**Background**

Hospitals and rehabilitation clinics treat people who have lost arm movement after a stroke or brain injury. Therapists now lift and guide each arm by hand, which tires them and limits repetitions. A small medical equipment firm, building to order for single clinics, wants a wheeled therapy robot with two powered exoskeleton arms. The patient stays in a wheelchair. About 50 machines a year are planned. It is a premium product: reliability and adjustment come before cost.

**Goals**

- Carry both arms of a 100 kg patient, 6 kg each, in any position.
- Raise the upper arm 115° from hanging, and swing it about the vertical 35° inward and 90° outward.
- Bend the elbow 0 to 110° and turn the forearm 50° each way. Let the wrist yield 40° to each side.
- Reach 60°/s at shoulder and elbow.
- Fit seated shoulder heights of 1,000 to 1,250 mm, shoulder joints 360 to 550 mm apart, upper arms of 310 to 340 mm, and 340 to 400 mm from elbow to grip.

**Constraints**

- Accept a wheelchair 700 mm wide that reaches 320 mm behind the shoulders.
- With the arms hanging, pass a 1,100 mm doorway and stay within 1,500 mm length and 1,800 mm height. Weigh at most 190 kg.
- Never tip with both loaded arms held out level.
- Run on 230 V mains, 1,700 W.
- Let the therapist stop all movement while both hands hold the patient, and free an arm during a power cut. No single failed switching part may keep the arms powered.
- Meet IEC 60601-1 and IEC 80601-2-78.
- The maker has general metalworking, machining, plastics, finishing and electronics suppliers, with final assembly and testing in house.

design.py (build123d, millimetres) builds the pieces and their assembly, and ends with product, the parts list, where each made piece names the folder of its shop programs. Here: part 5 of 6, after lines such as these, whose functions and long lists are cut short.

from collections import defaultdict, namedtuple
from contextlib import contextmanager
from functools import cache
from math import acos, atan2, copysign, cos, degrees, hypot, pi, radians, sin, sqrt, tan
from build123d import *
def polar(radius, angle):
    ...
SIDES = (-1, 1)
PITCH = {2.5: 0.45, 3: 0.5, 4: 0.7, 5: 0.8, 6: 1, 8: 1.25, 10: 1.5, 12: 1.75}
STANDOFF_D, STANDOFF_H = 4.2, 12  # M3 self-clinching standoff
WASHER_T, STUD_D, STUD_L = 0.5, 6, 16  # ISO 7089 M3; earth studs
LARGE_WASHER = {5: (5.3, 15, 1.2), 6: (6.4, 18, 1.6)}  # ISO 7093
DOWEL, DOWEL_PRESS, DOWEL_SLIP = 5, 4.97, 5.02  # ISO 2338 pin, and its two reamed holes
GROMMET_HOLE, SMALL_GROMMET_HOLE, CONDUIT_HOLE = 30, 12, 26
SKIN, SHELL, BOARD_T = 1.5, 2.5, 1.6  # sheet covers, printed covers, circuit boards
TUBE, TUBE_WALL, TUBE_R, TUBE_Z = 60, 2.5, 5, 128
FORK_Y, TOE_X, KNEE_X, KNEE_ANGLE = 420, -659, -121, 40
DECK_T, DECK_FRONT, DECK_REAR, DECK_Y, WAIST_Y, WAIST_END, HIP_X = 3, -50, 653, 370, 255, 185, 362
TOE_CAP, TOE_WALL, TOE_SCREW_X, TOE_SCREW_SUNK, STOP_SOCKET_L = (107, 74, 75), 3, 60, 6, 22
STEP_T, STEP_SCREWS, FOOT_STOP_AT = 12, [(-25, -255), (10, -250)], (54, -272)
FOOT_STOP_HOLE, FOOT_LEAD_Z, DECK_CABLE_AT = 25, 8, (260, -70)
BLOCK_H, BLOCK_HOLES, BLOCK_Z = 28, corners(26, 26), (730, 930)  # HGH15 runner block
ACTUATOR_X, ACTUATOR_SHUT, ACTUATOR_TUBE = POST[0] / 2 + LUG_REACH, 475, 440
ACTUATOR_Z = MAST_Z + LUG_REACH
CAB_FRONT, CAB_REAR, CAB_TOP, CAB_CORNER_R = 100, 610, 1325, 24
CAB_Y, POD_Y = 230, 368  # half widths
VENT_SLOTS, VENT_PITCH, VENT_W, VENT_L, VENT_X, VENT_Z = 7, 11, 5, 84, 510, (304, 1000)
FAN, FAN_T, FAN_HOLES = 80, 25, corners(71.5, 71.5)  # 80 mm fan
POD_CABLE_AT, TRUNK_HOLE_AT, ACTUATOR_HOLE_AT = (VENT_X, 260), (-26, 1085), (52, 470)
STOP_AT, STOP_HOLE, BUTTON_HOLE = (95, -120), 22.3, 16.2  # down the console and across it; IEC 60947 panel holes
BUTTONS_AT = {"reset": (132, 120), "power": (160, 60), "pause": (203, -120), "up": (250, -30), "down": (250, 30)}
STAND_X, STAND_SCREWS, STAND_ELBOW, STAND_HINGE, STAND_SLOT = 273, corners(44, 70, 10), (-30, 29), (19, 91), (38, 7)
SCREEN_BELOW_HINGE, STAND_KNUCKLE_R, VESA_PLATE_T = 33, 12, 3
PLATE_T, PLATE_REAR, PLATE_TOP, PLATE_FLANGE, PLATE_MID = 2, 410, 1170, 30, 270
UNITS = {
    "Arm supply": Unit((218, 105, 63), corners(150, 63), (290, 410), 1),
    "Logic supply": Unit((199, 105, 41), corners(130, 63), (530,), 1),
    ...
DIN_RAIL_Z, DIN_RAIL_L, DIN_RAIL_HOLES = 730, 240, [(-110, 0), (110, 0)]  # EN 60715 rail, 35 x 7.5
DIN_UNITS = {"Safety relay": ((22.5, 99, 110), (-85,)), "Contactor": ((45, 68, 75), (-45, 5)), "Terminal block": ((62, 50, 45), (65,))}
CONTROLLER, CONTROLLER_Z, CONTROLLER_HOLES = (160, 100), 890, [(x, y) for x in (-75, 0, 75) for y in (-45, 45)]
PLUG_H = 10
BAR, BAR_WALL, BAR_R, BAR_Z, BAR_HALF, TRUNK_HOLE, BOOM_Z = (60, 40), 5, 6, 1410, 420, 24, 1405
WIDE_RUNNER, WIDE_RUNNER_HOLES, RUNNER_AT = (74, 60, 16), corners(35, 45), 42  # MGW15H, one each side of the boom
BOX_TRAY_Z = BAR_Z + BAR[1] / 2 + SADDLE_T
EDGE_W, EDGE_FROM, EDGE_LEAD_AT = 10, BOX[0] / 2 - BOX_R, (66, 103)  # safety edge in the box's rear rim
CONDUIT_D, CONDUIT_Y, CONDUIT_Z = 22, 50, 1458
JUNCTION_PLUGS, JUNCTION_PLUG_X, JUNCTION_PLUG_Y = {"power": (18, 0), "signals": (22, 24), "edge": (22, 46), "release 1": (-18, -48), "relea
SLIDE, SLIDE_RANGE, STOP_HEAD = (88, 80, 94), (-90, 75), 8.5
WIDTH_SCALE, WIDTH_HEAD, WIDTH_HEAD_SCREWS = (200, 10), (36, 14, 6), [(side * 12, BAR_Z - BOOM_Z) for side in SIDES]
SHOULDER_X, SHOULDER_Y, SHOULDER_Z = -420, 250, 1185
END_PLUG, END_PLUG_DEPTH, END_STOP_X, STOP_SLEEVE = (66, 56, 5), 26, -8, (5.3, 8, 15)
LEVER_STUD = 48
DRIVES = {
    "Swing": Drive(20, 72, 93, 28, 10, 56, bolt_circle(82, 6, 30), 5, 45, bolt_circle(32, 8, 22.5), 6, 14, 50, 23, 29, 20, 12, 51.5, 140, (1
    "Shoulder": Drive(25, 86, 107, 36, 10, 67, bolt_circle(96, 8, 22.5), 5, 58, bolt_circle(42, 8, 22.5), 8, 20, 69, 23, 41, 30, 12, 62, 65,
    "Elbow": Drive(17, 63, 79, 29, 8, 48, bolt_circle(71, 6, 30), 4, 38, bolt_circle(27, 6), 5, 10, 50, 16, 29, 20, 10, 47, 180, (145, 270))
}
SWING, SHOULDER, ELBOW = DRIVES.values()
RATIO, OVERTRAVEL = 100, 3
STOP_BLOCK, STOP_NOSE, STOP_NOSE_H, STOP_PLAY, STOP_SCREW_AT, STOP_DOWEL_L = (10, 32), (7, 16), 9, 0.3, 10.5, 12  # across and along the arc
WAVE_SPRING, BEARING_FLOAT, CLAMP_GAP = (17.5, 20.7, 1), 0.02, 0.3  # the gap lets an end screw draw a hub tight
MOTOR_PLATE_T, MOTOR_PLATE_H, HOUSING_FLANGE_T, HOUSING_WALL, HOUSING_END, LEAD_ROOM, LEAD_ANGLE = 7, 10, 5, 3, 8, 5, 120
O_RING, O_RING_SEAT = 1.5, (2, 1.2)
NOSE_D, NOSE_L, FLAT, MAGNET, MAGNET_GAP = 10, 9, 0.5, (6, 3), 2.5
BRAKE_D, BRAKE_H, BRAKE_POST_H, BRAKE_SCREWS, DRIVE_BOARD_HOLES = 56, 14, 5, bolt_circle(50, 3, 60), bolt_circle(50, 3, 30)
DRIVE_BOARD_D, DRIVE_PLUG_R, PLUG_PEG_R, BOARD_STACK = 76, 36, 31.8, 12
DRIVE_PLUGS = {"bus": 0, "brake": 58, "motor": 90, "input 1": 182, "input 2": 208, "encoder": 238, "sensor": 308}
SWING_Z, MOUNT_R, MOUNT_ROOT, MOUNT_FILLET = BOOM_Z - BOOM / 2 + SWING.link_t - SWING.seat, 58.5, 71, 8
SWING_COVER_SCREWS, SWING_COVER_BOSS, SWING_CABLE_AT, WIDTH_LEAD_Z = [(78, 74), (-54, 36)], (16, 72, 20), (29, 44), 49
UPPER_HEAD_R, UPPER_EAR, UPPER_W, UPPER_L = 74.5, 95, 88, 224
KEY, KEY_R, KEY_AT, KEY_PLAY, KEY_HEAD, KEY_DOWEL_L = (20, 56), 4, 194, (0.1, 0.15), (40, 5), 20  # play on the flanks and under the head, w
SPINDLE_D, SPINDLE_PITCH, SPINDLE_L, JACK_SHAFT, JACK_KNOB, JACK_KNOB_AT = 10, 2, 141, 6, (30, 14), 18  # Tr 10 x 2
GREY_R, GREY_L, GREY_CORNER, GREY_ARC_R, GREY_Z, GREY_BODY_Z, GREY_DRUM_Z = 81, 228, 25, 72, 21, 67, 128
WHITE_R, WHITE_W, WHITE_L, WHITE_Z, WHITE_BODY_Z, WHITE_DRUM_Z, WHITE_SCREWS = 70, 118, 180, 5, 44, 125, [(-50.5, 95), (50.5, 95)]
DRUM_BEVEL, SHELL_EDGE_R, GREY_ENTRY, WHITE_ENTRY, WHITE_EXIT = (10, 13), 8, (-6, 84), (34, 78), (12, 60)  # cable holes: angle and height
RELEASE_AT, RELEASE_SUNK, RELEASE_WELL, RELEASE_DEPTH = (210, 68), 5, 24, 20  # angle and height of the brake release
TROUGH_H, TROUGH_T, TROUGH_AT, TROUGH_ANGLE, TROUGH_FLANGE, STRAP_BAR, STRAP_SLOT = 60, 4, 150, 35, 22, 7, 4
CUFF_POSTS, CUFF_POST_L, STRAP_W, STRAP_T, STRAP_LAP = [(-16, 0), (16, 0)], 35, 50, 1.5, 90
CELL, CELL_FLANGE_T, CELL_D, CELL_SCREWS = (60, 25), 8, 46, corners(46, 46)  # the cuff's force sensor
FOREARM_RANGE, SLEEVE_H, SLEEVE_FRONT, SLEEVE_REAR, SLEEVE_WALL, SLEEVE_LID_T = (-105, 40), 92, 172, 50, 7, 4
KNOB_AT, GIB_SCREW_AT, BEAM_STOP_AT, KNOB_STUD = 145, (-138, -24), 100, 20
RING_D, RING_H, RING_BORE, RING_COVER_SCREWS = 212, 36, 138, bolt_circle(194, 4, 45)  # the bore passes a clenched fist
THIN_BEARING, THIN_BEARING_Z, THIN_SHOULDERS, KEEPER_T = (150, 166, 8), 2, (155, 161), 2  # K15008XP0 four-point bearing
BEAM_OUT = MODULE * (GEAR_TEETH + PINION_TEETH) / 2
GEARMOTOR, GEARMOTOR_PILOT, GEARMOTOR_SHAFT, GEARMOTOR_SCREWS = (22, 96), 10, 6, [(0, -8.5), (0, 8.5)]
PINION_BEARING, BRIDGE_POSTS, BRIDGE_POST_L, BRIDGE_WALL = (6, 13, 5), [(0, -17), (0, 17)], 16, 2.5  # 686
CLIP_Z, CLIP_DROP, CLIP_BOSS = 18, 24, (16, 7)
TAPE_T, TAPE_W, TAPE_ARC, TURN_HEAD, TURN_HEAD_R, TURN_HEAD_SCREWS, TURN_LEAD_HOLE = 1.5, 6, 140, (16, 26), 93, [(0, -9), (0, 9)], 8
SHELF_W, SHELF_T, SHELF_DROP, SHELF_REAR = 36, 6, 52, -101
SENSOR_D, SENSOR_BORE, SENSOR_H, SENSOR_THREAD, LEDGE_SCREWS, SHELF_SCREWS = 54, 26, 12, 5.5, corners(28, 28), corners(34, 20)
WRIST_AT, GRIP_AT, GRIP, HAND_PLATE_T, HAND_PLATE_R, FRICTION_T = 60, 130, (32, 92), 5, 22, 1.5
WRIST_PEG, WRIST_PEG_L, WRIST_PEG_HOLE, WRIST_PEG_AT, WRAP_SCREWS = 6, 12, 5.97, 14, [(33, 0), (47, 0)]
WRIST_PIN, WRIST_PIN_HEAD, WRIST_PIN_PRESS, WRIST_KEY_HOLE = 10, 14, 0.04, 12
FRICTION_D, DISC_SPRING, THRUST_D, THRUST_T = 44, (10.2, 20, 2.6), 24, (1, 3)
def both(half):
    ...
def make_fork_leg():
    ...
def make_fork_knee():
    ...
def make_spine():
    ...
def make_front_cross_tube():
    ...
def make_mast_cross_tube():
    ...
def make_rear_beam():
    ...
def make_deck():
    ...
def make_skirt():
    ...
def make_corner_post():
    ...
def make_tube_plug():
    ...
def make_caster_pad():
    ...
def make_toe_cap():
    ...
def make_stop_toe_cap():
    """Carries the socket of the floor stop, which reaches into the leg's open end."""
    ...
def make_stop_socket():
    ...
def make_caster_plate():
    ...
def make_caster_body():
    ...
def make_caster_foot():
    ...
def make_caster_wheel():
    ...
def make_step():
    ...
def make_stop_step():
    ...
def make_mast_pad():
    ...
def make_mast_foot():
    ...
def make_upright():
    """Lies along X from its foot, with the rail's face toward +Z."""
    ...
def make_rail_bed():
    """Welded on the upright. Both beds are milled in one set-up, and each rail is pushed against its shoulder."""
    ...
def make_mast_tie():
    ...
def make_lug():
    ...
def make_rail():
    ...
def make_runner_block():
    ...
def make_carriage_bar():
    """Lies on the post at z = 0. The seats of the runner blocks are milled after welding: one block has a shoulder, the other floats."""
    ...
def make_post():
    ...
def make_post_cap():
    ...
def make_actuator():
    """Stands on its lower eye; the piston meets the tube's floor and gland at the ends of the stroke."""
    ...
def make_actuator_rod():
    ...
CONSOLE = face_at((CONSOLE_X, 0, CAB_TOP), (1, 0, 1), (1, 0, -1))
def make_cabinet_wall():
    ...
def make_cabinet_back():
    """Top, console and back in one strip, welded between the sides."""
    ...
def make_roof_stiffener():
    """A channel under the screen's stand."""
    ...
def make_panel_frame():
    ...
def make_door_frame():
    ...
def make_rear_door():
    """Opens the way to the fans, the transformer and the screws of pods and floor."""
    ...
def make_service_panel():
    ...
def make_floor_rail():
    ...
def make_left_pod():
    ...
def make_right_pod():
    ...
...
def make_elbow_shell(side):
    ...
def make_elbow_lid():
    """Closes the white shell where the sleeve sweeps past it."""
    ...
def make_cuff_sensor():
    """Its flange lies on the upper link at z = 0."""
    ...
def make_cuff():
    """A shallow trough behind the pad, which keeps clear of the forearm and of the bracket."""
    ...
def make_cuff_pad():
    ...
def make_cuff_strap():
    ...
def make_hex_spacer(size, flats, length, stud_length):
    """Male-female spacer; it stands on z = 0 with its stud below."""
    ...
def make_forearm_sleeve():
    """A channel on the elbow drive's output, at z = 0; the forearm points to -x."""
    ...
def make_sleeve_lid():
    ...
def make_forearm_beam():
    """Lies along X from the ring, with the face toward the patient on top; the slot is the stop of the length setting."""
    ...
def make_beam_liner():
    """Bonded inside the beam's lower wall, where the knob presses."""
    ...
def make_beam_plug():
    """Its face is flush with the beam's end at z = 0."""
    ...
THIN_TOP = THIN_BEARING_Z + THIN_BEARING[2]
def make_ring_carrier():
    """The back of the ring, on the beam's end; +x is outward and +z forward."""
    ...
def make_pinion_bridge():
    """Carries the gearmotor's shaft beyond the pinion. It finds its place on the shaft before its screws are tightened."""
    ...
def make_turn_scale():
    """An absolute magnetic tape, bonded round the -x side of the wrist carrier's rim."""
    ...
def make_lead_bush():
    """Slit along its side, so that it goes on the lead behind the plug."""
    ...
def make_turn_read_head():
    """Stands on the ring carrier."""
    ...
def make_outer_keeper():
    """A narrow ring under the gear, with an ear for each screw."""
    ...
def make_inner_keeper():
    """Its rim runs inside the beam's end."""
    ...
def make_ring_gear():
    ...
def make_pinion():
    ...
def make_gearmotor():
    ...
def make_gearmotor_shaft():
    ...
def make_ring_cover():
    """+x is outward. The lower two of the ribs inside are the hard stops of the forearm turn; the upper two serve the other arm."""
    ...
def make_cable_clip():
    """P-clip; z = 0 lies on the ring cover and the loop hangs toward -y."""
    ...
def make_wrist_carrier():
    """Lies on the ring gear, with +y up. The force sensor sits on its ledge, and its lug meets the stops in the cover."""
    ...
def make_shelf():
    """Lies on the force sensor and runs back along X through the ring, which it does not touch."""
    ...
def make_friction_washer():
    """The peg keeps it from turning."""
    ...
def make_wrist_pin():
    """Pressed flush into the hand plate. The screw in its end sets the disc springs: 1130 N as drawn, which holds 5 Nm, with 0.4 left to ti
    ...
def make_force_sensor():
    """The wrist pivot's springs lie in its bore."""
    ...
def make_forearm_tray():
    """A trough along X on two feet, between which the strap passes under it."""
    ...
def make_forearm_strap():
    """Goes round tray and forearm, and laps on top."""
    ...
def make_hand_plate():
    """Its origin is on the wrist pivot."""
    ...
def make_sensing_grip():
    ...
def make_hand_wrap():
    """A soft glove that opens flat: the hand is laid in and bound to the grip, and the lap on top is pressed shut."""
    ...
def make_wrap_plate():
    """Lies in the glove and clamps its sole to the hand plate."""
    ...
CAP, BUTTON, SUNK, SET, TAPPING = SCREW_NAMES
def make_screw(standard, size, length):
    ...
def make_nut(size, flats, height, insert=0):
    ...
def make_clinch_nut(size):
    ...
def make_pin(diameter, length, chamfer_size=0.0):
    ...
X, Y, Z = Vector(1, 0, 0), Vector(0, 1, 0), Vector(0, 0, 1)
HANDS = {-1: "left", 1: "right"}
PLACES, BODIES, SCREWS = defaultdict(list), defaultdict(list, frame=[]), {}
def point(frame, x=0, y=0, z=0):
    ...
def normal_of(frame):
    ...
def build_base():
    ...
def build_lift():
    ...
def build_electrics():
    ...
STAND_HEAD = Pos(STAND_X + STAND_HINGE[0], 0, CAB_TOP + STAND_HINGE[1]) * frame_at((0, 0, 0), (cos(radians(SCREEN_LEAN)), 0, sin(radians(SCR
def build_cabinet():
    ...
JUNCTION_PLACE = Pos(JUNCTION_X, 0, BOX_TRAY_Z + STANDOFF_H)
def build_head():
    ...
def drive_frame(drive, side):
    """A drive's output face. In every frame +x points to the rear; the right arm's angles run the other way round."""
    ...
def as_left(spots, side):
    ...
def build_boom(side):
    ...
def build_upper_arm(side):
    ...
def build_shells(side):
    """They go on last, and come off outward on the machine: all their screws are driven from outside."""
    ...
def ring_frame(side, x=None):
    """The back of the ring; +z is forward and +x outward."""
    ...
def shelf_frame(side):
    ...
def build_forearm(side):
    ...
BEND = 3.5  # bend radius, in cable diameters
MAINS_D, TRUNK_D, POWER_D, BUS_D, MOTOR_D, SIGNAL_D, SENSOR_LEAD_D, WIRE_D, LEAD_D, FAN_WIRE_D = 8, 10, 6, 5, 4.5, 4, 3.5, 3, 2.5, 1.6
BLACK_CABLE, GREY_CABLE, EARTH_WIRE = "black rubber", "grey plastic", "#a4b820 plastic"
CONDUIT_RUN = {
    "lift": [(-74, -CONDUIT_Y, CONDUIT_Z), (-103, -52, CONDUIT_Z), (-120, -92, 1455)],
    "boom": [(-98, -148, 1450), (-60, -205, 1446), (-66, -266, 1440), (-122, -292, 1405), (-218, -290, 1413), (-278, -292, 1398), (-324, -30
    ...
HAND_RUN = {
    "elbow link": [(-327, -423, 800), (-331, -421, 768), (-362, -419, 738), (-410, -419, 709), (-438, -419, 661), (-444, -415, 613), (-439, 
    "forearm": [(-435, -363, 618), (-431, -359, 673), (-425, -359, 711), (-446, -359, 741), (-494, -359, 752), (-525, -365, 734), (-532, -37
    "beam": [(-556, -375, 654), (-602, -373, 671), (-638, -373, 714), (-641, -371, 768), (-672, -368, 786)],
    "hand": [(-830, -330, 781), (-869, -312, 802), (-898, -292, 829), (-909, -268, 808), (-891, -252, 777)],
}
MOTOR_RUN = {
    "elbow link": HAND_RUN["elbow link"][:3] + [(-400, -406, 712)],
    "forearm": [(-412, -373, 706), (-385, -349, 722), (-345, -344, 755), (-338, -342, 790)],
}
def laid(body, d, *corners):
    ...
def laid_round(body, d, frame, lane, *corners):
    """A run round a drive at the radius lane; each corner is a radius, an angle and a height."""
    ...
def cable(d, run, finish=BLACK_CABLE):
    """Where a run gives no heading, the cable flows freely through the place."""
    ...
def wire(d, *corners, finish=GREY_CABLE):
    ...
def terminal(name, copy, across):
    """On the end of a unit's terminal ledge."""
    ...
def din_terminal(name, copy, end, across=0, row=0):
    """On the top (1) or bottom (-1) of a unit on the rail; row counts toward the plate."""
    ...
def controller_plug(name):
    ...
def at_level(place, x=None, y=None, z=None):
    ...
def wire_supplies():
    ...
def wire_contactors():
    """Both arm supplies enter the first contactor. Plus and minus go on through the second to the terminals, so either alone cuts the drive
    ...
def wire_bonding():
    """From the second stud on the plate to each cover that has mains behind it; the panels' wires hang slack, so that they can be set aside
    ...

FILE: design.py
def wire_controls():
    lane, low, high = -70, DIN_RAIL_Z + 86, CONTROLLER_Z + 80
    for name, d, end in (("supply", POWER_D, din_terminal("Terminal block", 0, 1, -2)), ("bus", SIGNAL_D, din_terminal("Terminal block", 0, 1, 6)),
                         ("safety", SIGNAL_D, din_terminal("Safety relay", 0, 1, -6)), ("watchdog", SIGNAL_D, din_terminal("Safety relay", 0, 1, -6, 1))):
        start = controller_plug(name)
        wire(d, start, at_level(start, y=lane), at_level(end, y=lane, z=low + 20), at_level(end, z=low - 15), end)
    start, end = controller_plug("host"), terminal("Computer", 0, -30)
    wire(SIGNAL_D, start, at_level(start, y=lane), (395, lane, high), at_level(end, x=395), end)
    start, end = din_terminal("Terminal block", 0, 1, 26), terminal("Computer", 0, -10)
    wire(BUS_D, start, at_level(start, z=low), at_level(end, x=405, z=high), at_level(end, x=405), end)
    start, elbow = terminal("Computer", 0, 30), Vector(STAND_X + STAND_ELBOW[0], 0, CAB_TOP + STAND_ELBOW[1])
    socket, arm = point(STAND_HEAD, -16, 0, STAND_KNUCKLE_R + VESA_PLATE_T), (STAND_HEAD.position - elbow).normalized()
    cable(BUS_D, laid("frame", BUS_D, start, at_level(start, x=400), at_level(start, x=400, z=PLATE_TOP + 40), elbow - 100 * Z, elbow, elbow + 48 * arm) + [("screen", socket, normal_of(STAND_HEAD))])
    start, motor = controller_plug("lift"), Vector(ACTUATOR_X, ACTUATOR_HOLE_AT[0], ACTUATOR_Z + 202)
    wire(POWER_D, start, at_level(start, y=lane), at_level(start, 450, lane), at_level(start, 450, 80), (150, 80, 560), (150, *ACTUATOR_HOLE_AT), at_level(motor, z=ACTUATOR_HOLE_AT[1]), motor, finish=BLACK_CABLE)
    for name, side in zip(("fan 1", "fan 2"), SIDES):
        for pole, finish in ((-1, "#b02020 plastic"), (1, BLACK_CABLE)):
            start, y = controller_plug(name) + pole * X, lane - 10 + 2 * side + pole
            fan = Vector(VENT_X + pole, side * (CAB_Y - SKIN - FAN_T / 2), VENT_Z[1] - FAN / 2)
            wire(FAN_WIRE_D, start, at_level(start, y=y), at_level(start, 470, y), fan - 60 * Z, fan, finish=finish)
    behind = lambda spot, depth: CONSOLE.from_local_coords((*spot, -depth))
    button = lambda name: (behind(BUTTONS_AT[name], 30), behind(BUTTONS_AT[name], 70))
    end = controller_plug("up")
    wire(WIRE_D, *button("up"), (430, lane, high), at_level(end, y=lane), end)
    for name, across, y in (("power", 10, 40), ("pause", 20, -70)):
        end = terminal("Computer", 0, across)
        wire(WIRE_D, *button(name), at_level(end, x=425, y=y, z=end.Z + 20), at_level(end, x=425), end)
    end = din_terminal("Terminal block", 0, 1, -18)
    wire(WIRE_D, *button("down"), (430, lane - 20, high), at_level(end, y=lane - 20, z=low + 20), at_level(end, z=low - 15), end)
    start, end = controller_plug("down"), din_terminal("Terminal block", 0, 1, -11)
    wire(WIRE_D, start, at_level(start, y=lane), at_level(end, y=lane, z=low + 20), at_level(end, z=low - 15), end)
    for spot, depth, across in ((STOP_AT, 42, -5), (BUTTONS_AT["reset"], 30, 5)):
        end = Vector(PLATE_MID + DIN_UNITS["Safety relay"][1][0] + across, -70, DIN_RAIL_Z + DIN_UNITS["Safety relay"][0][1] / 2)
        wire(SIGNAL_D, behind(spot, depth), behind(spot, 70), (420, -110, high + 60), at_level(end, y=-110, z=high), at_level(end, z=low), end)
    button, inward, end = Vector(*FOOT_STOP_AT, TUBE_Z + FOOT_LEAD_Z), Vector(*polar(1, KNEE_ANGLE + 90)), din_terminal("Safety relay", 0, -1)
    deck = Vector(*DECK_CABLE_AT, button.Z)
    wire(SIGNAL_D, button + 10 * inward, button + 48 * inward, at_level(deck, x=40), deck, at_level(deck, z=300), at_level(end, z=400), end, finish=BLACK_CABLE)
    # The floor stop's socket is in series with the foot stop: its cable runs inside the left leg and knee to that button's contacts.
    socket, knee = Vector(TOE_X - TOE_WALL + STOP_SOCKET_L, -FORK_Y, button.Z), Vector(KNEE_X, -FORK_Y, button.Z)
    wire(SIGNAL_D, socket, knee, button - 10 * Vector(*polar(1, KNEE_ANGLE)), finish=BLACK_CABLE)


def wire_trunk():
    """Power and signals run side by side: from the terminals under the hood, down in a loop beside the lift, and up inside the post."""
    (y, z), drop = TRUNK_HOLE_AT, CAB_FRONT - 18
    socket = lambda name: point(JUNCTION_PLACE, *JUNCTION_PLUGS[name], BOARD_T + PLUG_H)
    for name, d, shift, start in (("power", TRUNK_D, -3, din_terminal("Terminal block", 0, 1, 17)), ("signals", POWER_D, 5.5, din_terminal("Terminal block", 0, 1, 8, 1))):
        plug, beside = socket(name), lambda *places: [Vector(*place) + shift * Y for place in places]
        arch = plug.Z + BEND * d
        inside = laid("frame", d, start, start + 60 * Z, *beside((start.X, -90, 900), (155, -90, 1000), (155, y, z + 5), (drop, y, z + 5), (drop, y, 1020), (drop, -40, 900), (drop, -40, 560)))
        post = laid("lift", d, *beside((0, -25, 560), (0, -25, 900), (0, 0, 1200), (0, 0, arch)), at_level(plug, z=arch), plug)
        cable(d, inside + [("frame", Vector(drop / 2, shift - 33, 520), -X)] + post)
    edge, plug = Vector(*EDGE_LEAD_AT, BOX_TRAY_Z), socket("edge")
    cable(LEAD_D, laid("lift", LEAD_D, edge, at_level(edge, z=plug.Z + 15), plug + 15 * Z, plug))


def wire_cabinet():
    wire_supplies()
    wire_contactors()
    wire_bonding()
    wire_controls()
    wire_trunk()


def plug_level(drive, d, stacked=False):
    return levels(drive)[3] + BOARD_T + max(2.5, d / 2 + 1) + stacked * (BOARD_T + BOARD_STACK)


def from_plug(drive, name, d, lane, stacked=False):
    return [(r, DRIVE_PLUGS[name], plug_level(drive, d, stacked)) for r in (DRIVE_PLUG_R, lane)]


def wire_drive(drive, side, link):
    frame, end = drive_frame(drive, side), levels(drive)[2]
    lane, windings = drive.stator / 2 + 20 + 7 * (drive is not SHOULDER), end - HOUSING_END - LEAD_ROOM
    cable(MOTOR_D, laid_round(link, MOTOR_D, frame, lane, *from_plug(drive, "motor", MOTOR_D, lane), (lane, LEAD_ANGLE, windings), (drive.stator / 2, LEAD_ANGLE, windings)), GREY_CABLE)
    lane, coil = DRIVE_PLUG_R + 9, end + BRAKE_H / 2
    cable(LEAD_D, laid_round(link, LEAD_D, frame, lane, *from_plug(drive, "brake", LEAD_D, lane), (lane, 105, coil), (BRAKE_D / 2, 105, coil)), GREY_CABLE)
    for name, (x, y) in zip(("input 1", "input 2", "encoder"), as_left(lead_holes(drive), side)):
        r, angle = hypot(x, y), degrees(atan2(y, x))
        lane, over = min(r, 54), levels(drive)[0] + 22
        corners = (lane, angle, over + 10), (r, angle, over - 5), (r, angle, drive.seat - drive.link_t)
        cable(LEAD_D, laid_round(link, LEAD_D, frame, lane, *from_plug(drive, name, LEAD_D, lane), *corners), GREY_CABLE)

def wire_arm(side):
    hand = HANDS[side]
    on = lambda body: body if body == "lift" else f"{hand} {body}"
    mirrored = lambda x, y, z: Vector(x, -side * y, z)
    hung = lambda runs, shift=(0, 0, 0): [(on(body), mirrored(*(Vector(*place) + shift)), None) for body, places in runs.items() for place in places]
    backward = lambda run: [(body, place, -heading) for body, place, heading in reversed(run)]
    swing, shoulder, elbow = (drive_frame(drive, side) for drive in (SWING, SHOULDER, ELBOW))
    for drive, link in ((SWING, "boom"), (SHOULDER, "upper arm"), (ELBOW, "elbow link")):
        wire_drive(drive, side, on(link))

    conduit, entry = hung(CONDUIT_RUN), (-side * WHITE_ENTRY[0], WHITE_ENTRY[1])
    conduit[0] = (*conduit[0][:2], -X)
    cable(CONDUIT_D, conduit + laid_round(on("elbow link"), CONDUIT_D, elbow, WHITE_R, (WHITE_R + 12, *entry), (WHITE_R - 5, *entry)))
    plugs = [point(JUNCTION_PLACE, JUNCTION_PLUG_X, side * y, BOARD_T + PLUG_H) for y in JUNCTION_PLUG_Y]
    starts = [laid("lift", BUS_D, plug, plug + 22 * Z, at_level(plug, x=0, z=plug.Z + 22), conduit[0][1] + 30 * X, conduit[0][1] + 15 * X) for plug in plugs]
    y, z, board = -side * SWING_CABLE_AT[0], SWING_CABLE_AT[1], plug_level(SWING, BUS_D)
    cable(BUS_D, starts[0] + conduit[:3] + hung({"boom": [(-122, -170, 1436)]})
          + laid(on("boom"), BUS_D, *(point(swing, *corner) for corner in ((240, y, z), (64, y, z), (64, y, 70), (58, 0, board), (DRIVE_PLUG_R, 0, board)))))
    (angle, z), board, lug = (-side * GREY_ENTRY[0], GREY_ENTRY[1]), plug_level(SHOULDER, BUS_D), len(conduit) - 8
    cable(BUS_D, starts[1] + conduit[:lug] + laid_round(on("upper arm"), BUS_D, shoulder, 60, (GREY_R + 1, angle, z), (68, angle, z), (46, 0, board), (DRIVE_PLUG_R, 0, board)))
    for stacked, start in enumerate(starts[2:]):
        inside = laid_round(on("elbow link"), BUS_D, elbow, 54, *from_plug(ELBOW, "bus", BUS_D, 54, stacked), (54, *entry), (WHITE_R + 12, *entry))
        cable(BUS_D, start + conduit + backward(inside))
    plug, (angle, z) = point(JUNCTION_PLACE, *JUNCTION_PLUGS[f"release {SIDES.index(side) + 1}"], BOARD_T + PLUG_H), RELEASE_AT
    back = WHITE_R - RELEASE_SUNK - RELEASE_DEPTH
    inside = laid_round(on("elbow link"), WIRE_D, elbow, 34, (back, -side * angle, z), (34, -side * angle, z), (34, entry[0], z), (54, *entry), (WHITE_R + 12, *entry))
    cable(WIRE_D, laid("lift", WIRE_D, plug, plug + 14 * Z, at_level(plug, x=0, z=plug.Z + 14), conduit[0][1] + 30 * X, conduit[0][1] + 15 * X) + conduit + backward(inside))

    # The width's read head: out of the slide block toward the post, over the crossbar, and along the boom to the swing's board.
    gap, inboard, over = SLIDE_REAR - WIDTH_HEAD[2] / 2 - SHOULDER_X, -side * (SLIDE[1] / 2 + 6), BAR_Z + BAR[1] / 2 + 10 - SWING_Z
    corners = (gap, -side * WIDTH_HEAD[0] / 2, BAR_Z - SWING_Z), (gap, inboard, BAR_Z - SWING_Z), (gap, inboard, over), (gap - 72, inboard, over), (gap - 100, y, WIDTH_LEAD_Z), (68, y, WIDTH_LEAD_Z), (68, y, 64)
    down = laid_round(on("boom"), LEAD_D, swing, 50, *from_plug(SWING, "sensor", LEAD_D, 50), (50, degrees(atan2(y, 68)), 92))
    cable(LEAD_D, laid(on("boom"), LEAD_D, *(point(swing, *corner) for corner in corners)) + backward(down), GREY_CABLE)

    # The cuff's sensor: behind the lid, round the upper link's front edge, and up to the shoulder's board.
    low, edge, riser = GREY_Z + 1.5, CELL[0] / 2 - TROUGH_AT, (-UPPER_W / 2 - 7, -52)
    corners = (-10, edge, low), (-10, edge + 15, low), (riser[0], edge + 15, low), (riser[0], edge + 15, 45), (*riser, 45), (*riser, 58)
    r, angle = hypot(*riser), -side * degrees(atan2(riser[1], riser[0]))
    down = laid_round(on("upper arm"), LEAD_D, shoulder, 50, *from_plug(SHOULDER, "sensor", LEAD_D, 50), (50, angle, 90), (r, angle, 72), (r, angle, 62))
    cable(LEAD_D, laid(on("upper arm"), LEAD_D, *(point(shoulder, x, -side * y, z) for x, y, z in corners)) + backward(down), GREY_CABLE)

    def out_of_elbow(name, d, k, stacked=True):
        """From one of the elbow's two boards, out through the drum."""
        across, along = polar(5.5, 60 * k)
        angle, z = -side * WHITE_EXIT[0] + degrees(across / WHITE_R), WHITE_EXIT[1] + along
        return laid_round(on("elbow link"), d, elbow, 53, *from_plug(ELBOW, name, d, 53, stacked), (53, angle, z), (WHITE_R + 3, angle, z))

    ring, shelf = ring_frame(side), shelf_frame(side)
    to_ring = {body: places for body, places in HAND_RUN.items() if body != "hand"}
    for k, (name, row) in enumerate((("input 1", 1), ("input 2", -1))):
        shift = Vector(-1.5, 1, 2.2) * row
        clip = [(on("beam"), point(ring, RING_D / 2 + CLIP_BOSS[1] + 4.5, 0, CLIP_Z + reach) + (shift.Z - CLIP_DROP) * Z, -X) for reach in both(10)]
        grip = point(shelf, GRIP_AT + GRIP[0] / 2 - 0.5, 0, SHELF_DROP - 15 + shift.Z)
        cable(SIGNAL_D, out_of_elbow(name, SIGNAL_D, k) + hung(to_ring, shift) + clip + hung({"hand": HAND_RUN["hand"]}, shift) + [(on("hand"), grip, X)])
    under_shelf = laid(on("ring"), SENSOR_LEAD_D, *(point(shelf, x, 0, -SHELF_T - SENSOR_LEAD_D / 2 - 0.5) for x in (-20, WRIST_AT - SENSOR_D / 2)))
    cable(SENSOR_LEAD_D, out_of_elbow("sensor", SENSOR_LEAD_D, 2) + hung(to_ring, (0, 4, 0))[:-3] + hung({"beam": [(-610, -328, 696)], "ring": [(-640, -262, 730)]}) + under_shelf)
    round_ring = laid_round(on("beam"), LEAD_D, ring, TURN_HEAD_R, *((TURN_HEAD_R, *corner) for corner in ((180, THIN_TOP), (180, -10), (side * 40, -10), (side * 40, -30))))
    cable(LEAD_D, out_of_elbow("sensor", LEAD_D, 5, False) + hung(to_ring, (0, -4, 0))[:-3] + hung({"beam": [(-632, -347, 708)]}) + backward(round_ring))
    for k, (name, d, drop) in enumerate((("motor", SIGNAL_D, 3), ("encoder", WIRE_D, -3)), 3):
        motor = point(ring, BEAM_OUT, 0, -GEARMOTOR[1]) + drop * Z
        cable(d, out_of_elbow(name, d, k) + hung(MOTOR_RUN, (-drop, 0, drop)) + [(on("forearm"), at_level(motor, x=SHOULDER_X + SLEEVE_REAR), -X), (on("beam"), motor, -X)])


if __name__ == "__main__":
    build_base()
    build_lift()
    build_electrics()
    build_cabinet()
    build_head()
    wire_cabinet()
    for side in SIDES:
        build_boom(side)
        build_upper_arm(side)
        build_forearm(side)
        build_shells(side)
        wire_arm(side)

    def copies(piece, part):
        return [place * part for place in PLACES[piece]]

    assembly = Compound(children=[
        *copies("Deck", make_deck()),  # Deck
        *copies("Clinch nut M6", make_clinch_nut(6)),  # Clinch nut M6
        *copies("Rear beam", make_rear_beam()),  # Rear beam
        *copies("Spine", make_spine()),  # Spine
        *copies("Fork knee", make_fork_knee()),  # Fork knee
        *copies("Fork leg", make_fork_leg()),  # Fork leg
        *copies("Front cross tube", make_front_cross_tube()),  # Front cross tube
        *copies("Mast cross tube", make_mast_cross_tube()),  # Mast cross tube
        *copies("Skirt", make_skirt()),  # Skirt
        *copies("Corner post", make_corner_post()),  # Corner post
        *copies("Mast pad", make_mast_pad()),  # Mast pad
        *copies("Caster pad", make_caster_pad()),  # Caster pad
        *copies("Caster plate", make_caster_plate()),  # Caster plate
        *copies("Caster body", make_caster_body()),  # Caster body
        *copies("Caster foot", make_caster_foot()),  # Caster foot
        *copies("Caster wheel", make_caster_wheel()),  # Caster wheel
        *copies("Cap screw M6x12", make_screw(CAP, 6, 12)),  # Cap screw M6x12
        *copies("Toe cap", make_toe_cap()),  # Toe cap
        *copies("Stop toe cap", make_stop_toe_cap()),  # Stop toe cap
        *copies("Stop socket", make_stop_socket()),  # Stop socket
        *copies("Cap screw M2.5x12", make_screw(CAP, 2.5, 12)),  # Cap screw M2.5x12
        *copies("Tube plug", make_tube_plug()),  # Tube plug
        *copies("Stop step", make_stop_step()),  # Stop step
        *copies("Washer M3", make_ring(3.2, 7, WASHER_T)),  # Washer M3
        *copies("Button screw M3x16", make_screw(BUTTON, 3, 16)),  # Button screw M3x16
        *copies("Step", make_step()),  # Step
        *copies("Stop button", make_stop_button()),  # Stop button
        *copies("Deck grommet", make_grommet(GROMMET_HOLE, 22, DECK_T)),  # Deck grommet
        *copies("Tube grommet", make_grommet(SMALL_GROMMET_HOLE, 7, TUBE_WALL)),  # Tube grommet
        *copies("Mast foot", make_mast_foot()),  # Mast foot
        *copies("Lug", make_lug()),  # Lug
        *copies("Upright", make_upright()),  # Upright
        *copies("Rail bed", make_rail_bed()),  # Rail bed
        *copies("Mast tie", make_mast_tie()),  # Mast tie
        *copies("Cap screw M10x20", make_screw(CAP, 10, 20)),  # Cap screw M10x20
        *copies("Rail", make_rail()),  # Rail
        *copies("Cap screw M4x16", make_screw(CAP, 4, 16)),  # Cap screw M4x16
        *copies("Runner block", make_runner_block()),  # Runner block
        *copies("Post", make_post()),  # Post
        *copies("Post cap", make_post_cap()),  # Post cap
        *copies("Carriage bar", make_carriage_bar()),  # Carriage bar
        *copies("Cap screw M4x12", make_screw(CAP, 4, 12)),  # Cap screw M4x12
        *copies("Actuator", make_actuator()),  # Actuator
        *copies("Actuator rod", make_actuator_rod()),  # Actuator rod
        *copies("Cap screw M10x45", make_screw(CAP, 10, 45)),  # Cap screw M10x45
        *copies("Lock nut M10", make_nut(10, 16, 8.4, 3)),  # Lock nut M10
        *copies("Electrical plate", make_electrical_plate()),  # Electrical plate
        *copies("Standoff M3x12", make_ring(3, STANDOFF_D, STANDOFF_H)),  # Standoff M3x12
        *copies("Clinch nut M5", make_clinch_nut(5)),  # Clinch nut M5
        *copies("Earth stud M6x16", make_pin(STUD_D, STUD_L)),  # Earth stud M6x16
        *copies("Nut M6", make_nut(6, 10, 5.2)),  # Nut M6
        *copies("Arm supply", make_unit("Arm supply")),  # Arm supply
        *copies("Button screw M4x6", make_screw(BUTTON, 4, 6)),  # Button screw M4x6
        *copies("Logic supply", make_unit("Logic supply")),  # Logic supply
        *copies("Braking resistor", make_unit("Braking resistor")),  # Braking resistor
        *copies("Release battery", make_unit("Release battery")),  # Release battery
        *copies("Computer", make_unit("Computer")),  # Computer
        *copies("DIN rail", make_din_rail()),  # DIN rail
        *copies("Button screw M5x6", make_screw(BUTTON, 5, 6)),  # Button screw M5x6
        *copies("Safety relay", make_din_unit("Safety relay")),  # Safety relay
        *copies("Contactor", make_din_unit("Contactor")),  # Contactor
        *copies("Terminal block", make_din_unit("Terminal block")),  # Terminal block
        *copies("Controller board", make_controller_board()),  # Controller board
        *copies("Cap screw M3x6", make_screw(CAP, 3, 6)),  # Cap screw M3x6
        *copies("Cap screw M6x10", make_screw(CAP, 6, 10)),  # Cap screw M6x10
        *copies("Transformer", make_transformer()),  # Transformer
        *copies("Cap screw M8x120", make_screw(CAP, 8, 120)),  # Cap screw M8x120
        *copies("Lock nut M8", make_nut(8, 13, 6.8, 2.4)),  # Lock nut M8
        *copies("Cabinet wall", make_cabinet_wall()),  # Cabinet wall
        *copies("Panel frame", make_panel_frame()),  # Panel frame
        *copies("Floor rail", make_floor_rail()),  # Floor rail
        *copies("Cabinet back", make_cabinet_back()),  # Cabinet back
        *copies("Roof stiffener", make_roof_stiffener()),  # Roof stiffener
        *copies("Door frame", make_door_frame()),  # Door frame
        *copies("Wall grommet", make_grommet(GROMMET_HOLE, 22, SKIN)),  # Wall grommet
        *copies("Clinch nut M4", make_clinch_nut(4)),  # Clinch nut M4
        *copies("Fan", make_fan()),  # Fan
        *copies("Left pod", make_left_pod()),  # Left pod
        *copies("Pod baffle", make_pod_baffle()),  # Pod baffle
        *copies("Pod lid", make_pod_lid()),  # Pod lid
        *copies("Handle", make_handle()),  # Handle
        *copies("Button screw M6x12", make_screw(BUTTON, 6, 12)),  # Button screw M6x12
        *copies("Handle grip", make_handle_grip()),  # Handle grip
        *copies("Mains inlet", make_mains_inlet()),  # Mains inlet
        *copies("Button screw M3x8", make_screw(BUTTON, 3, 8)),  # Button screw M3x8
        *copies("Nut M3", make_nut(3, 5.5, 2.4)),  # Nut M3
        *copies("Mains breaker", make_mains_breaker()),  # Mains breaker
        *copies("Right pod", make_right_pod()),  # Right pod
        *copies("Panel nut M22", make_panel_nut(22)),  # Panel nut M22
        *copies("Push button", make_push_button(30)),  # Push button
        *copies("Panel nut M16", make_panel_nut(16)),  # Panel nut M16
        *copies("Stand", make_stand()),  # Stand
        *copies("Stand head", make_stand_head()),  # Stand head
        *copies("Button screw M5x12", make_screw(BUTTON, 5, 12)),  # Button screw M5x12
        *copies("Screen", make_screen()),  # Screen
        *copies("Button screw M4x8", make_screw(BUTTON, 4, 8)),  # Button screw M4x8
        *copies("Shroud", make_shroud()),  # Shroud
        *copies("Shroud lid", make_shroud_lid()),  # Shroud lid
        *copies("Clinch nut M3", make_clinch_nut(3)),  # Clinch nut M3
        *copies("Cable hood", make_cable_hood()),  # Cable hood
        *copies("Button screw M3x6", make_screw(BUTTON, 3, 6)),  # Button screw M3x6
        *copies("Service panel", make_service_panel()),  # Service panel
        *copies("Weld stud M6x16", make_pin(STUD_D, STUD_L)),  # Weld stud M6x16
        *copies("Button screw M5x8", make_screw(BUTTON, 5, 8)),  # Button screw M5x8
        *copies("Rear door", make_rear_door()),  # Rear door
        *copies("Crossbar", make_crossbar()),  # Crossbar
        *copies("Wide rail", make_wide_rail()),  # Wide rail
        *copies("Cap screw M4x10", make_screw(CAP, 4, 10)),  # Cap screw M4x10
        *copies("Width scale", make_width_scale()),  # Width scale
        *copies("Head block", make_head_block()),  # Head block
        *copies("Box tray", make_box_tray()),  # Box tray
        *copies("Safety edge", make_safety_edge()),  # Safety edge
        *copies("Cap screw M8x60", make_screw(CAP, 8, 60)),  # Cap screw M8x60
        *copies("Trunk bush", make_trunk_bush()),  # Trunk bush
        *copies("Junction board", make_junction_board()),  # Junction board
        *copies("Junction box", make_junction_box()),  # Junction box
        *copies("Conduit grommet", make_grommet(CONDUIT_HOLE, CONDUIT_D + 0.5, SHELL)),  # Conduit grommet
        *copies("Tapping screw 2.9x13", make_screw(TAPPING, 2.9, 13)),  # Tapping screw 2.9x13
        *copies("Cap screw M5x6", make_screw(CAP, 5, 6)),  # Cap screw M5x6
        *copies("Swing mount", make_swing_mount()),  # Swing mount
        *copies("Read head", make_read_head()),  # Read head
        *copies("Cap screw M3x16", make_screw(CAP, 3, 16)),  # Cap screw M3x16
        *copies("Limit switch", make_limit_switch()),  # Limit switch
        *copies("Cap screw M3x12", make_screw(CAP, 3, 12)),  # Cap screw M3x12
        *copies("Swing reducer case", make_reducer_case(SWING)),  # Swing reducer case
        *copies("Swing reducer output", make_reducer_output(SWING)),  # Swing reducer output
        *copies("Swing wave generator", make_wave_generator(SWING)),  # Swing wave generator
        *copies("Large washer M5", make_ring(*LARGE_WASHER[5])),  # Large washer M5
        *copies("Wave spring", make_ring(*WAVE_SPRING)),  # Wave spring
        *copies("Swing O-ring", make_o_ring(SWING)),  # Swing O-ring
        *copies("Swing motor plate", make_motor_plate(SWING)),  # Swing motor plate
        *copies("Swing rotor shaft", make_rotor_shaft(SWING)),  # Swing rotor shaft
        *copies("Swing rotor", make_rotor(SWING)),  # Swing rotor
        *copies("Bearing inner ring", make_bearing_inner_ring()),  # Bearing inner ring
        *copies("Bearing outer ring", make_bearing_outer_ring()),  # Bearing outer ring
        *copies("Encoder magnet", make_pin(*MAGNET)),  # Encoder magnet
        *copies("Swing motor housing", make_motor_housing(SWING)),  # Swing motor housing
        *copies("Swing stator", make_stator(SWING)),  # Swing stator
        *copies("Cap screw M5x30", make_screw(CAP, 5, 30)),  # Cap screw M5x30
        *copies("Brake", make_brake()),  # Brake
        *copies("Brake disc", make_brake_disc()),  # Brake disc
        *copies("Cap screw M3x20", make_screw(CAP, 3, 20)),  # Cap screw M3x20
        *copies("Drive board", make_drive_board()),  # Drive board
        *copies("Boom", make_boom()),  # Boom
        *copies("Slide block", make_slide_block()),  # Slide block
        *copies("Button screw M8x16", make_screw(BUTTON, 8, 16)),  # Button screw M8x16
        *copies("Wide runner", make_wide_runner()),  # Wide runner
        *copies("Countersunk screw M4x20", make_screw(SUNK, 4, 20)),  # Countersunk screw M4x20
        *copies("Slide back", make_slide_back()),  # Slide back
        *copies("Width read head", make_width_read_head()),  # Width read head
        *copies("Countersunk screw M3x10", make_screw(SUNK, 3, 10)),  # Countersunk screw M3x10
        *copies("Swing cover near", make_swing_cover_near()),  # Swing cover near
        *copies("Swing cover far", make_swing_cover_far()),  # Swing cover far
        *copies("Clamp lever", make_clamp_lever()),  # Clamp lever
        *copies("End plug", make_end_plug()),  # End plug
        *copies("Stop sleeve", make_ring(*STOP_SLEEVE)),  # Stop sleeve
        *copies("Cap screw M5x16", make_screw(CAP, 5, 16)),  # Cap screw M5x16
        *copies("Drop bracket", make_drop_bracket()),  # Drop bracket
        *copies("Swing encoder ring", make_encoder_ring(SWING)),  # Swing encoder ring
        *copies("Swing stop pin", make_stop_pin()),  # Swing stop pin
        *copies("Stop dowel", make_pin(DOWEL, STOP_DOWEL_L, 0.5)),  # Stop dowel
        *copies("Button screw M5x20", make_screw(BUTTON, 5, 20)),  # Button screw M5x20
        *copies("Shoulder encoder ring", make_encoder_ring(SHOULDER)),  # Shoulder encoder ring
        *copies("Shoulder stop block", make_stop_block(SHOULDER)),  # Shoulder stop block
        *copies("Shoulder guard", make_shoulder_guard()),  # Shoulder guard
        *copies("Button screw M6x20", make_screw(BUTTON, 6, 20)),  # Button screw M6x20
        *copies("Upper link", make_upper_link()),  # Upper link
        *copies("Key dowel", make_pin(DOWEL, KEY_DOWEL_L, 0.5)),  # Key dowel
        *copies("Shoulder reducer case", make_reducer_case(SHOULDER)),  # Shoulder reducer case
        *copies("Shoulder reducer output", make_reducer_output(SHOULDER)),  # Shoulder reducer output
        *copies("Shoulder wave generator", make_wave_generator(SHOULDER)),  # Shoulder wave generator
        *copies("Shoulder O-ring", make_o_ring(SHOULDER)),  # Shoulder O-ring
        *copies("Shoulder motor plate", make_motor_plate(SHOULDER)),  # Shoulder motor plate
        *copies("Shoulder rotor shaft", make_rotor_shaft(SHOULDER)),  # Shoulder rotor shaft
        *copies("Shoulder rotor", make_rotor(SHOULDER)),  # Shoulder rotor
        *copies("Shoulder motor housing", make_motor_housing(SHOULDER)),  # Shoulder motor housing
        *copies("Shoulder stator", make_stator(SHOULDER)),  # Shoulder stator
        *copies("Elbow link", make_elbow_link()),  # Elbow link
        *copies("Elbow reducer case", make_reducer_case(ELBOW)),  # Elbow reducer case
        *copies("Elbow reducer output", make_reducer_output(ELBOW)),  # Elbow reducer output
        *copies("Elbow wave generator", make_wave_generator(ELBOW)),  # Elbow wave generator
        *copies("Elbow O-ring", make_o_ring(ELBOW)),  # Elbow O-ring
        *copies("Elbow motor plate", make_motor_plate(ELBOW)),  # Elbow motor plate
        *copies("Elbow rotor shaft", make_rotor_shaft(ELBOW)),  # Elbow rotor shaft
        *copies("Elbow rotor", make_rotor(ELBOW)),  # Elbow rotor
        *copies("Elbow motor housing", make_motor_housing(ELBOW)),  # Elbow motor housing
        *copies("Elbow stator", make_stator(ELBOW)),  # Elbow stator
        *copies("Cap screw M4x30", make_screw(CAP, 4, 30)),  # Cap screw M4x30
        *copies("Board spacer", make_hex_spacer(3, 5, BOARD_STACK, 6)),  # Board spacer
        *copies("Elbow lid", make_elbow_lid()),  # Elbow lid
        *copies("Tapping screw 2.9x19", make_screw(TAPPING, 2.9, 19)),  # Tapping screw 2.9x19
        *copies("Link key", make_link_key()),  # Link key
        *copies("Button screw M6x25", make_screw(BUTTON, 6, 25)),  # Button screw M6x25
        *copies("Length nut", make_length_nut()),  # Length nut
        *copies("Button screw M4x16", make_screw(BUTTON, 4, 16)),  # Button screw M4x16
        *copies("Jack case", make_jack_case()),  # Jack case
        *copies("Jack spindle", make_jack_spindle()),  # Jack spindle
        *copies("Jack shaft", make_jack_shaft()),  # Jack shaft
        *copies("Length knob", make_length_knob()),  # Length knob
        *copies("Left elbow shell", make_elbow_shell(-1)),  # Left elbow shell
        *copies("Release button", make_push_button(RELEASE_DEPTH)),  # Release button
        *copies("Left shoulder shell", make_shoulder_shell(-1)),  # Left shoulder shell
        *copies("Shoulder lid", make_shoulder_lid()),  # Shoulder lid
        *copies("Lid spacer", make_ring(3.2, 6, SHOULDER.seat - SHOULDER.link_t - GREY_Z)),  # Lid spacer
        *copies("Button screw M3x12", make_screw(BUTTON, 3, 12)),  # Button screw M3x12
        *copies("Button screw M8x20", make_screw(BUTTON, 8, 20)),  # Button screw M8x20
        *copies("Cuff sensor", make_cuff_sensor()),  # Cuff sensor
        *copies("Cuff spacer", make_hex_spacer(6, 10, CUFF_POST_L, 10)),  # Cuff spacer
        *copies("Cuff", make_cuff()),  # Cuff
        *copies("Cuff pad", make_cuff_pad()),  # Cuff pad
        *copies("Cuff strap", make_cuff_strap()),  # Cuff strap
        *copies("Forearm sleeve", make_forearm_sleeve()),  # Forearm sleeve
        *copies("Elbow encoder ring", make_encoder_ring(ELBOW)),  # Elbow encoder ring
        *copies("Elbow stop block", make_stop_block(ELBOW)),  # Elbow stop block
        *copies("Elbow guard", make_elbow_guard()),  # Elbow guard
        *copies("Countersunk screw M5x16", make_screw(SUNK, 5, 16)),  # Countersunk screw M5x16
        *copies("Sleeve lid", make_sleeve_lid()),  # Sleeve lid
        *copies("Button screw M4x10", make_screw(BUTTON, 4, 10)),  # Button screw M4x10
        *copies("Forearm beam", make_forearm_beam()),  # Forearm beam
        *copies("Beam liner", make_beam_liner()),  # Beam liner
        *copies("Beam plug", make_beam_plug()),  # Beam plug
        *copies("Ring carrier", make_ring_carrier()),  # Ring carrier
        *copies("Gearmotor", make_gearmotor()),  # Gearmotor
        *copies("Gearmotor shaft", make_gearmotor_shaft()),  # Gearmotor shaft
        *copies("Cap screw M2.5x14", make_screw(CAP, 2.5, 14)),  # Cap screw M2.5x14
        *copies("Thin bearing inner ring", make_ring(THIN_BEARING[0], 157.95, THIN_BEARING[2])),  # Thin bearing inner ring
        *copies("Thin bearing outer ring", make_ring(158.05, *THIN_BEARING[1:])),  # Thin bearing outer ring
        *copies("Outer keeper", make_outer_keeper()),  # Outer keeper
        *copies("Ring gear", make_ring_gear()),  # Ring gear
        *copies("Inner keeper", make_inner_keeper()),  # Inner keeper

        *copies("Pinion", make_pinion()),  # Pinion
        *copies("Set screw M3x4", make_screw(SET, 3, 4)),  # Set screw M3x4
        *copies("Bridge spacer", make_hex_spacer(4, 7, BRIDGE_POST_L, 8)),  # Bridge spacer
        *copies("Pinion bridge", make_pinion_bridge()),  # Pinion bridge
        *copies("Pinion bearing inner ring", make_ring(PINION_BEARING[0], 8.2, PINION_BEARING[2])),  # Pinion bearing inner ring
        *copies("Pinion bearing outer ring", make_ring(8.6, *PINION_BEARING[1:])),  # Pinion bearing outer ring
        *copies("Cap screw M5x20", make_screw(CAP, 5, 20)),  # Cap screw M5x20
        *copies("Shelf", make_shelf()),  # Shelf
        *copies("Wrist peg", make_pin(WRIST_PEG, WRIST_PEG_L, 0.6)),  # Wrist peg
        *copies("Wrist carrier", make_wrist_carrier()),  # Wrist carrier
        *copies("Turn scale", make_turn_scale()),  # Turn scale
        *copies("Countersunk screw M4x14", make_screw(SUNK, 4, 14)),  # Countersunk screw M4x14
        *copies("Turn read head", make_turn_read_head()),  # Turn read head
        *copies("Lead bush", make_lead_bush()),  # Lead bush
        *copies("Button screw M3x10", make_screw(BUTTON, 3, 10)),  # Button screw M3x10
        *copies("Ring cover", make_ring_cover()),  # Ring cover
        *copies("Cable clip", make_cable_clip()),  # Cable clip
        *copies("Tapping screw 2.9x9.5", make_screw(TAPPING, 2.9, 9.5)),  # Tapping screw 2.9x9.5
        *copies("Force sensor", make_force_sensor()),  # Force sensor
        *copies("Countersunk screw M4x10", make_screw(SUNK, 4, 10)),  # Countersunk screw M4x10
        *copies("Forearm tray", make_forearm_tray()),  # Forearm tray
        *copies("Forearm strap", make_forearm_strap()),  # Forearm strap
        *copies("Friction washer", make_friction_washer()),  # Friction washer
        *copies("Hand plate", make_hand_plate()),  # Hand plate
        *copies("Sensing grip", make_sensing_grip()),  # Sensing grip
        *copies("Hand wrap", make_hand_wrap()),  # Hand wrap
        *copies("Wrap plate", make_wrap_plate()),  # Wrap plate
        *copies("Thrust washer", make_ring(WRIST_PIN, THRUST_D, THRUST_T[0])),  # Thrust washer
        *copies("Thrust bearing", make_ring(WRIST_PIN, THRUST_D, THRUST_T[1])),  # Thrust bearing
        *copies("Disc springs", make_ring(*DISC_SPRING)),  # Disc springs
        *copies("Large washer M6", make_ring(*LARGE_WASHER[6])),  # Large washer M6
        *copies("Wrist pin", make_wrist_pin()),  # Wrist pin
        *copies("Button screw M5x16", make_screw(BUTTON, 5, 16)),  # Button screw M5x16
        *copies("Set screw M5x6", make_screw(SET, 5, 6)),  # Set screw M5x6
        *copies("Forearm knob", make_star_knob(50, 16, 12)),  # Forearm knob
        *copies("Right elbow shell", make_elbow_shell(1)),  # Right elbow shell
        *copies("Right shoulder shell", make_shoulder_shell(1)),  # Right shoulder shell
    ])

    def made(material, finish, *names):
        return {name: {"folder": name.lower().replace(" ", "_"), "material": material, "finish": finish} for name in names}

    def bought(what, finish, material, grams, threads=(), **more):
        return {"bought": what, "finish": finish, "material": material, "grams": grams} | ({"threads": threads} if threads else {}) | more

    def threads(size, spots, start, end, male=False, pitch=None):
        return [{"male": male, "d": size, "pitch": pitch or PITCH[size], "from": (*spot, start), "to": (*spot, end)} for spot in spots]

    S235, DC01, ALLOY, SHEET_ALLOY, NYLON = "mild steel S235", "steel DC01", "aluminium 6061-T6", "aluminium 5052-H32", "PA12"
    BLACK, WHITE, GREY, CENTRE = "black paint", "#e6e6e6 paint", "#808082 paint", [(0, 0)]
    CASTER, LIFT_ACTUATOR = "levelling caster, 52 wheel, 90 high, holes 58 square, 250 kg", "linear actuator 24 V 60 W, 1500 N, 300 stroke, self-locking screw with safety nut and end switches"
    TILT_STAND, MOTOR_BRAKE, TURN_MOTOR = "monitor stand with torque hinge, VESA 75", "spring-applied brake 24 V 7 W, 1.3 Nm, with encoder posts", "brushless motor 22 mm, 48 V 50 W, 45 mNm, with 20:1 planetary gearhead and encoder"
    FOUR_POINT = "thin-section four-point bearing K15008XP0, 150 x 166 x 8"
    SCREW_JACK, THRUST = "miniature screw jack 1 kN, bevel gearbox 1:1 with thrust bearings and self-locking lead screw Tr 10 x 2", "needle thrust bearing AXK 1024 with two washers AS 1024"

    def drive_pieces(kind, motor, reducer_grams, motor_grams):
        drive = DRIVES[kind]
        reducer = f"strain wave reducer CSF-{drive.size}-{RATIO}-2UH with crossed-roller bearing and lip seal"
        return made(ALLOY, "aluminium", f"{kind} motor plate", f"{kind} motor housing") | made("stainless steel 303", "stainless steel", f"{kind} rotor shaft") | {
            f"{kind} reducer case": bought(reducer, "steel", "steel", reducer_grams[0]),
            f"{kind} reducer output": bought(reducer, "steel", "steel", reducer_grams[1], threads(drive.out_m, drive.out_bolts, 0, 12)),
            f"{kind} wave generator": bought(reducer, "steel", "steel", reducer_grams[2]),
            f"{kind} stator": bought(motor, "copper", "steel", motor_grams[0]),
            f"{kind} rotor": bought(motor, "blackened steel", "steel", motor_grams[1]),
            f"{kind} O-ring": {"bought": f"ORING {drive.pilot}x{O_RING}", "material": "rubber NBR"},
            f"{kind} encoder ring": bought(f"absolute magnetic encoder ring {drive.body + 2} x {drive.body + 12}, on a hub with two locating pins", "black plastic", "aluminium", 25),
        }

    pieces = {
        **made(S235, BLACK, "Deck", "Rear beam", "Spine", "Fork knee", "Fork leg", "Front cross tube", "Mast cross tube", "Skirt", "Corner post", "Mast pad", "Caster pad", "Mast foot", "Upright", "Rail bed", "Mast tie"),
        **made(S235, "zinc steel", "Lug", "Post", "Carriage bar"),
        **made("structural steel S355", "zinc steel", "Post cap", "Crossbar"),
        **made(DC01, WHITE, "Cabinet wall", "Cabinet back", "Panel frame", "Door frame", "Roof stiffener"),
        **made(SHEET_ALLOY, WHITE, "Left pod", "Right pod", "Pod lid", "Pod baffle", "Service panel", "Rear door"),
        **made(S235, WHITE, "Floor rail"),
        **made(SHEET_ALLOY, GREY, "Shroud", "Shroud lid", "Shoulder lid"),
        **made("alloy steel 42CrMo4", "blackened steel", "Swing stop pin", "Shoulder stop block", "Elbow stop block"),
        **made("stainless steel 304", "stainless steel", "Handle", "Outer keeper", "Inner keeper"),
        **made("acetal (POM)", "white plastic", "Step", "Stop step"),
        **made("phenolic laminate", "#6b4226 plastic", "Friction washer"),
        **made(ALLOY, "aluminium", "Head block", "End plug", "Slide block", "Slide back", "Swing mount", "Upper link", "Elbow link", "Beam plug", "Pinion bridge"),
        **made("aluminium 6063-T6", "aluminium", "Boom", "Forearm beam", "Beam liner"),
        **made(SHEET_ALLOY, "aluminium", "Electrical plate", "Box tray", "Drop bracket"),
        **made(ALLOY, WHITE, "Forearm sleeve"),
        **made(SHEET_ALLOY, WHITE, "Sleeve lid"),
        **made(ALLOY, BLACK, "Ring carrier", "Wrist carrier", "Shelf"),
        **made(ALLOY, "#2a2a2a aluminium", "Hand plate"),
        **made(SHEET_ALLOY, BLACK, "Cuff", "Wrap plate"),
        **made("aluminium 7075-T6", "aluminium", "Ring gear"),
        **made("stainless steel 303", "stainless steel", "Pinion", "Wrist pin"),
        **made("brass C360", "brass", "Link key", "Length nut"),
        **made("foam", "black foam", "Cuff pad"),
        **made(NYLON, WHITE, "Junction box", "Swing cover near", "Swing cover far", "Left elbow shell", "Right elbow shell", "Elbow guard", "Elbow lid"),
        **made(NYLON, GREY, "Left shoulder shell", "Right shoulder shell", "Shoulder guard"),
        **made(NYLON, "#2a2a2a plastic", "Toe cap", "Stop toe cap", "Cable hood", "Ring cover", "Forearm tray"),
        **made("FR4", "green", "Drive board", "Junction board", "Controller board"),
        **drive_pieces("Swing", "frameless motor 50x14, 48 V 180 W, 0.54 Nm, 0.098 Nm/A", (600, 290, 90), (105, 30)),
        **drive_pieces("Shoulder", "frameless motor 70x10, 48 V 250 W, 0.74 Nm, 0.106 Nm/A", (900, 450, 150), (175, 55)),
        **drive_pieces("Elbow", "frameless motor 50x08, 48 V 100 W, 0.30 Nm, 0.1 Nm/A", (430, 190, 60), (66, 20)),
        "Bearing inner ring": {"bought": "BEARING 6801"},
        "Bearing outer ring": {"bought": "BEARING 6801"},
        "Pinion bearing inner ring": {"bought": "BEARING 686"},
        "Pinion bearing outer ring": {"bought": "BEARING 686"},
        "Wave spring": bought("wave spring for a bearing in a 21 bore, 30 N/mm, free height 2", "steel", "spring steel", 0.2),
        **{f"Large washer M{size}": bought(f"large washer ISO 7093 M{size}", "zinc steel", "steel", grams) for size, grams in ((5, 1.5), (6, 2.8))},
        "Stop sleeve": bought("spacer sleeve 5.3 x 8 x 15", "zinc steel", "steel", 3),
        "Lid spacer": bought("spacer sleeve 3.2 x 6 x 3", "brass", "brass", 0.5),
        "Bridge spacer": bought("hexagon spacer M4 x 16, male-female", "zinc steel", "steel", 5, threads(4, CENTRE, 0, -8, True) + threads(4, CENTRE, BRIDGE_POST_L, BRIDGE_POST_L - 10)),
        "Encoder magnet": {"bought": "MAGNET 6x3"},
        "Brake": bought(MOTOR_BRAKE, "blackened steel", "steel", 150, threads(3, DRIVE_BOARD_HOLES, BRAKE_H + BRAKE_POST_H, BRAKE_H + BRAKE_POST_H - 8)),
        "Brake disc": bought(MOTOR_BRAKE, "steel", "steel", 20),
        "Read head": bought("absolute encoder read head 5 V, 18 bit", "black plastic", "PBT-GF30", 8),
        "Limit switch": bought("inductive limit switch 24 V, 8 x 16, range 2, normally closed", "#d87a1e plastic", "PBT-GF30", 5),
        "Wrist peg": {"bought": f"ISO2338 {WRIST_PEG}x{WRIST_PEG_L}"},
        "Stop dowel": {"bought": f"ISO2338 {DOWEL}x{STOP_DOWEL_L}"},
        "Key dowel": {"bought": f"ISO2338 {DOWEL}x{KEY_DOWEL_L}"},
        "Board spacer": bought("hexagon spacer M3 x 12, male-female", "brass", "brass", 2, threads(3, CENTRE, 0, -6, True) + threads(3, CENTRE, BOARD_STACK, BOARD_STACK - 7.5)),
        "Cuff spacer": bought("hexagon spacer M6 x 35, male-female", "zinc steel", "steel", 22, threads(6, CENTRE, 0, -10, True) + threads(6, CENTRE, CUFF_POST_L, CUFF_POST_L - 15)),
        "Cuff strap": bought("hook-and-loop strap, 50 wide", "black fabric", "fabric", 25),
        "Forearm strap": bought("hook-and-loop strap, 38 wide", "black fabric", "fabric", 14),
        "Hand wrap": bought("therapy gripping glove, padded neoprene with hook-and-loop closures", "black fabric", "fabric", 70),
        "Cuff sensor": bought("three-axis force sensor 5 V, 600 N, with amplifier", "aluminium", "aluminium", 150, threads(6, CUFF_POSTS, CELL[1], CELL[1] - 12)),
        "Jack case": bought(SCREW_JACK, "aluminium", "aluminium", 45),
        "Jack spindle": bought(SCREW_JACK, "steel", "steel", 75, threads(SPINDLE_D, CENTRE, JACK_LOW + 2, SPINDLE_L, True, SPINDLE_PITCH)),
        "Jack shaft": bought(SCREW_JACK, "steel", "steel", 12),
        "Length knob": bought("fluted knob 30, bore 6, for a set screw M3", "black plastic", "aluminium", 14, [{"male": False, "d": 3, "pitch": PITCH[3], "from": (7, 0, 3), "to": (JACK_SHAFT / 2, 0, 3)}]),
        "Forearm knob": bought("star knob 50, stud M8 x 20", "black plastic", "steel", 35, threads(8, CENTRE, 0, -KNOB_STUD, True)),
        "Clamp lever": bought("adjustable clamp lever, stud M8 x 48 with brass tip", "black paint", "steel", 60, threads(8, CENTRE, LEVER_STUD, 0, True)),
        "Gearmotor": bought(TURN_MOTOR, "steel", "steel", 190, threads(2.5, GEARMOTOR_SCREWS, 0, -6)),
        "Gearmotor shaft": bought(TURN_MOTOR, "steel", "steel", 10),
        "Thin bearing inner ring": bought(FOUR_POINT, "steel", "steel", 78),
        "Thin bearing outer ring": bought(FOUR_POINT, "steel", "steel", 82),
        "Cable clip": bought("twin cable clip, nylon", "black plastic", "PA6", 2),
        "Turn scale": bought("absolute magnetic scale tape, 6 wide", "black plastic", "steel", 6),
        "Lead bush": bought("slit cable grommet bush for an 8 hole, bore 4, 10 long", "black rubber", "rubber EPDM", 0.5),
        "Turn read head": bought("absolute encoder read head 5 V, serial", "black plastic", "PBT-GF30", 14, threads(3, TURN_HEAD_SCREWS, 0, 8)),
        "Force sensor": bought("hollow six-axis force sensor 5 V, 600 N, 40 Nm, with amplifier", "aluminium", "aluminium", 70,
                               threads(4, LEDGE_SCREWS, 0, SENSOR_THREAD) + threads(4, SHELF_SCREWS, SENSOR_H, SENSOR_H - SENSOR_THREAD)),
        "Sensing grip": bought("grip force sensor 24 V, 300 N, output 0 to 5 V, 32 diameter, with finger contacts", "black plastic", "aluminium", 130, threads(5, CENTRE, 0, 14)),
        "Thrust washer": bought(THRUST, "steel", "steel", 3),
        "Thrust bearing": bought(THRUST, "steel", "steel", 6),
        "Disc springs": bought("disc spring pair DIN 2093 A 20, 10.2 x 20, 2270 N/mm, free height 3.1", "stainless steel", "stainless spring steel 301", 4),
        "Caster plate": bought(CASTER, "zinc steel", "steel", 260),
        "Caster body": bought(CASTER, "#8c8c8c paint", "aluminium", 560),
        "Caster foot": bought(CASTER, "#c8a414 plastic", "steel", 140),
        "Caster wheel": bought(CASTER, "#303030 plastic", "PA6", 70),
        "Tube plug": bought("ribbed plug for 32 x 2 tube", "black rubber", "rubber EPDM", 9),
        "Rail": bought("profile rail HGR15, 580 long", "steel", "steel", 840),
        "Runner block": bought("runner block HGH15CA", "steel", "steel", 180, threads(4, BLOCK_HOLES, BLOCK_H, BLOCK_H - 5)),
        "Wide rail": bought("wide profile rail MGWR15, 325 long", "steel", "steel", 925),
        "Wide runner": bought("wide runner block MGW15H, lightly preloaded", "steel", "steel", 215, threads(4, WIDE_RUNNER_HOLES, WIDE_RUNNER[2], WIDE_RUNNER[2] - 5)),
        "Width scale": bought("absolute magnetic scale tape, 10 wide", "black plastic", "steel", 12),
        "Width read head": bought("absolute encoder read head 5 V, serial, flat", "black plastic", "PBT-GF30", 6, threads(3, WIDTH_HEAD_SCREWS, 0, -WIDTH_HEAD[2])),
        "Safety edge": bought("pressure-sensitive safety edge, 10 x 6, break contact 24 V 1 A", "black rubber", "rubber EPDM", 15),
        "Actuator": bought(LIFT_ACTUATOR, "dark grey paint", "aluminium", 1900),
        "Actuator rod": bought(LIFT_ACTUATOR, "stainless steel", "stainless steel 304", 500),
        "Transformer": bought("medical isolation transformer 230 V, 1800 VA, toroidal, with inrush limiter, secondary fuse and thermal cut-out", "black plastic", "steel", 13000),
        "Arm supply": bought("medical power supply 230 V to 48 V, 600 W, with current sharing and remote on", "aluminium", "aluminium", 1570, threads(4, UNITS["Arm supply"].holes, 0, 6)),
        "Logic supply": bought("medical power supply 230 V to 24 V, 300 W", "aluminium", "aluminium", 950, threads(4, UNITS["Logic supply"].holes, 0, 6)),
        "Braking resistor": bought("braking resistor 10 ohm 100 W with 54 V chopper", "aluminium", "aluminium", 250, threads(4, UNITS["Braking resistor"].holes, 0, 6)),
        "Release battery": bought("buffer battery 24 V 2 Ah, NiMH, with charger and 5 A fuse", "dark grey paint", "steel", 950, threads(4, UNITS["Release battery"].holes, 0, 6)),
